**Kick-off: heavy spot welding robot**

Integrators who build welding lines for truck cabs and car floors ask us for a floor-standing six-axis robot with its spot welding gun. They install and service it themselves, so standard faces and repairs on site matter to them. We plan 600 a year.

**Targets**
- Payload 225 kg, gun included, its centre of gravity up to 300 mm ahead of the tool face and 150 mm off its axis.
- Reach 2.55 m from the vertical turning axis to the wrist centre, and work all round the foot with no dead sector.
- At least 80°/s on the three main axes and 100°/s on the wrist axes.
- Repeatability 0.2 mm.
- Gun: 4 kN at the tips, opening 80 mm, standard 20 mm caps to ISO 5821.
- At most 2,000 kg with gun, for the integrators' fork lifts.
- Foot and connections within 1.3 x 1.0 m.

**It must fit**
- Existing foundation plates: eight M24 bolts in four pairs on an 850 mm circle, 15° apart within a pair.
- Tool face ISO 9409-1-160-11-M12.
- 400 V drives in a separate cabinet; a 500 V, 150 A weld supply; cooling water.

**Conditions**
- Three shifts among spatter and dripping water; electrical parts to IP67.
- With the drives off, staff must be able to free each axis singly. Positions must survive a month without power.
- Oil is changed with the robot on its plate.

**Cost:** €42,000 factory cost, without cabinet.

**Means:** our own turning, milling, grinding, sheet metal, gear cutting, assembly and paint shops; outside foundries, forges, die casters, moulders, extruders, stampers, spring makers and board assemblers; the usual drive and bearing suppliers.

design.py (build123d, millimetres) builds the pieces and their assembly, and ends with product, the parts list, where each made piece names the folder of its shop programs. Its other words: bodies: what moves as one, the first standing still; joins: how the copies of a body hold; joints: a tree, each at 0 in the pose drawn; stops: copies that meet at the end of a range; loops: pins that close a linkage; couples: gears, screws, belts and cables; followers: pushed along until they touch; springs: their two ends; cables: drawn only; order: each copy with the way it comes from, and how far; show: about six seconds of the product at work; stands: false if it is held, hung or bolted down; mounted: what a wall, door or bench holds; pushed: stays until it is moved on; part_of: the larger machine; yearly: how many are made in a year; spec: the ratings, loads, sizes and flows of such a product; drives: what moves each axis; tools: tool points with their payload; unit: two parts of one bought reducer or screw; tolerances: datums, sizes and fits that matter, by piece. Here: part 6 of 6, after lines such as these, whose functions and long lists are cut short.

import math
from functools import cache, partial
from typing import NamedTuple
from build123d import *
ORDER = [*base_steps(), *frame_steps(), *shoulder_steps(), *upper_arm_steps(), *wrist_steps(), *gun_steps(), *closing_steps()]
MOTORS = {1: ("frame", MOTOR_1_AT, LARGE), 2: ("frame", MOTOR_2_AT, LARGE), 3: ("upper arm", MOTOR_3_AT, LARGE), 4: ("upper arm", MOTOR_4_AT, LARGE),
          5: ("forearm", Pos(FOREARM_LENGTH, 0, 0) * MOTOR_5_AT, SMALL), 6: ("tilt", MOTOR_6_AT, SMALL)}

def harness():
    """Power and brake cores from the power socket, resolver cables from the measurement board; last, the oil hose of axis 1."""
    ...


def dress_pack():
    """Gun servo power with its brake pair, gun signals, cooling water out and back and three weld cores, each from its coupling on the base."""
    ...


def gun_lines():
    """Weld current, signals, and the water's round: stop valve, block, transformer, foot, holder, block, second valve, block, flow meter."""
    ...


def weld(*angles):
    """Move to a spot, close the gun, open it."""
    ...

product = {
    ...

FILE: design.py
    # Drives, contactors and the two-channel stop circuit stand in the cabinet; the stop cuts the drives and the brake rail, and the brakes close.
    # Motor rails, 3 x 400 V from the cabinet's fused drives, power socket: motors 1 to 4, 20 A (50 A peak), 4 x 2.5 mm2; motors 5 and 6, 5 A (13 A peak), 4 x 1 mm2.
    # Earth: the fourth core of each motor cable, a lead from the power socket to the base's earth terminal, and the third weld core to the gun.
    # Brake rail, 24 V 6 A from the cabinet, fused there, power socket: a switched pair in each motor cable and in the gun's servo cable, each bridged in the socket to the brake board,
    # whose 30 V suppressors end a coil's current fast.
    # Release rail, 24 V 6 A through a key switch and fuse in the cabinet, power socket: the stop leaves it on, and only with the key turned does each of the board's seven buttons
    # release its brake, on axes 1 to 6 and the gun.
    # Signal rail, 24 V 0.3 A, signal socket: the measurement board, which excites and reads six resolvers and PTCs, a cable each, and sends RS-485; its trickle-charged battery keeps the turn count.
    # Weld rail, 500 V, 127 A as a steady current and 150 A at most, fused 125 A in the weld timer: two single cores and earth of 35 mm2, from the media plate up through axis 1
    # to the weld socket, and from its plug to the transformer.
    # Dress pack, the same way: gun servo 3 x 400 V 5 A with a brake pair of 24 V 0.4 A, water out and back, and 24 V 1.5 A to the junction box, which serves the gun's resolver
    # and force sensor, both water valves, the flow meter and the transformer's thermostat; when that opens, the weld timer stops.
    "cables": [*harness(), *dress_pack(), *gun_lines()],
    "order": ORDER,
    "show": [*weld(-40, 15, 20, 0, 45, 0), *weld(20, 45, -10, 60, 70, 120), *weld(100, -10, -40, -60, -70, -90),
             {"move": {**{f"axis {k}": 0 for k in MOTORS}, "gun": 0}, "seconds": 1.3}],
    "tolerances": {"together": [["Gear cover", "Arm housing"], ["Fork", "Forearm"], ["Gun base", "Tool adapter"], ["Gun cheek", "Gun foot"]]},  # reamed through the first into the second
    "stands": False,
    "mounted": ["Base-1"],
    "part_of": "welding cell, on its foundation plate",
    "spec": {"grams": 1700000 + 85000, "volts": 400, "ip": 67},  # the gun's 85 kg are an estimate
}
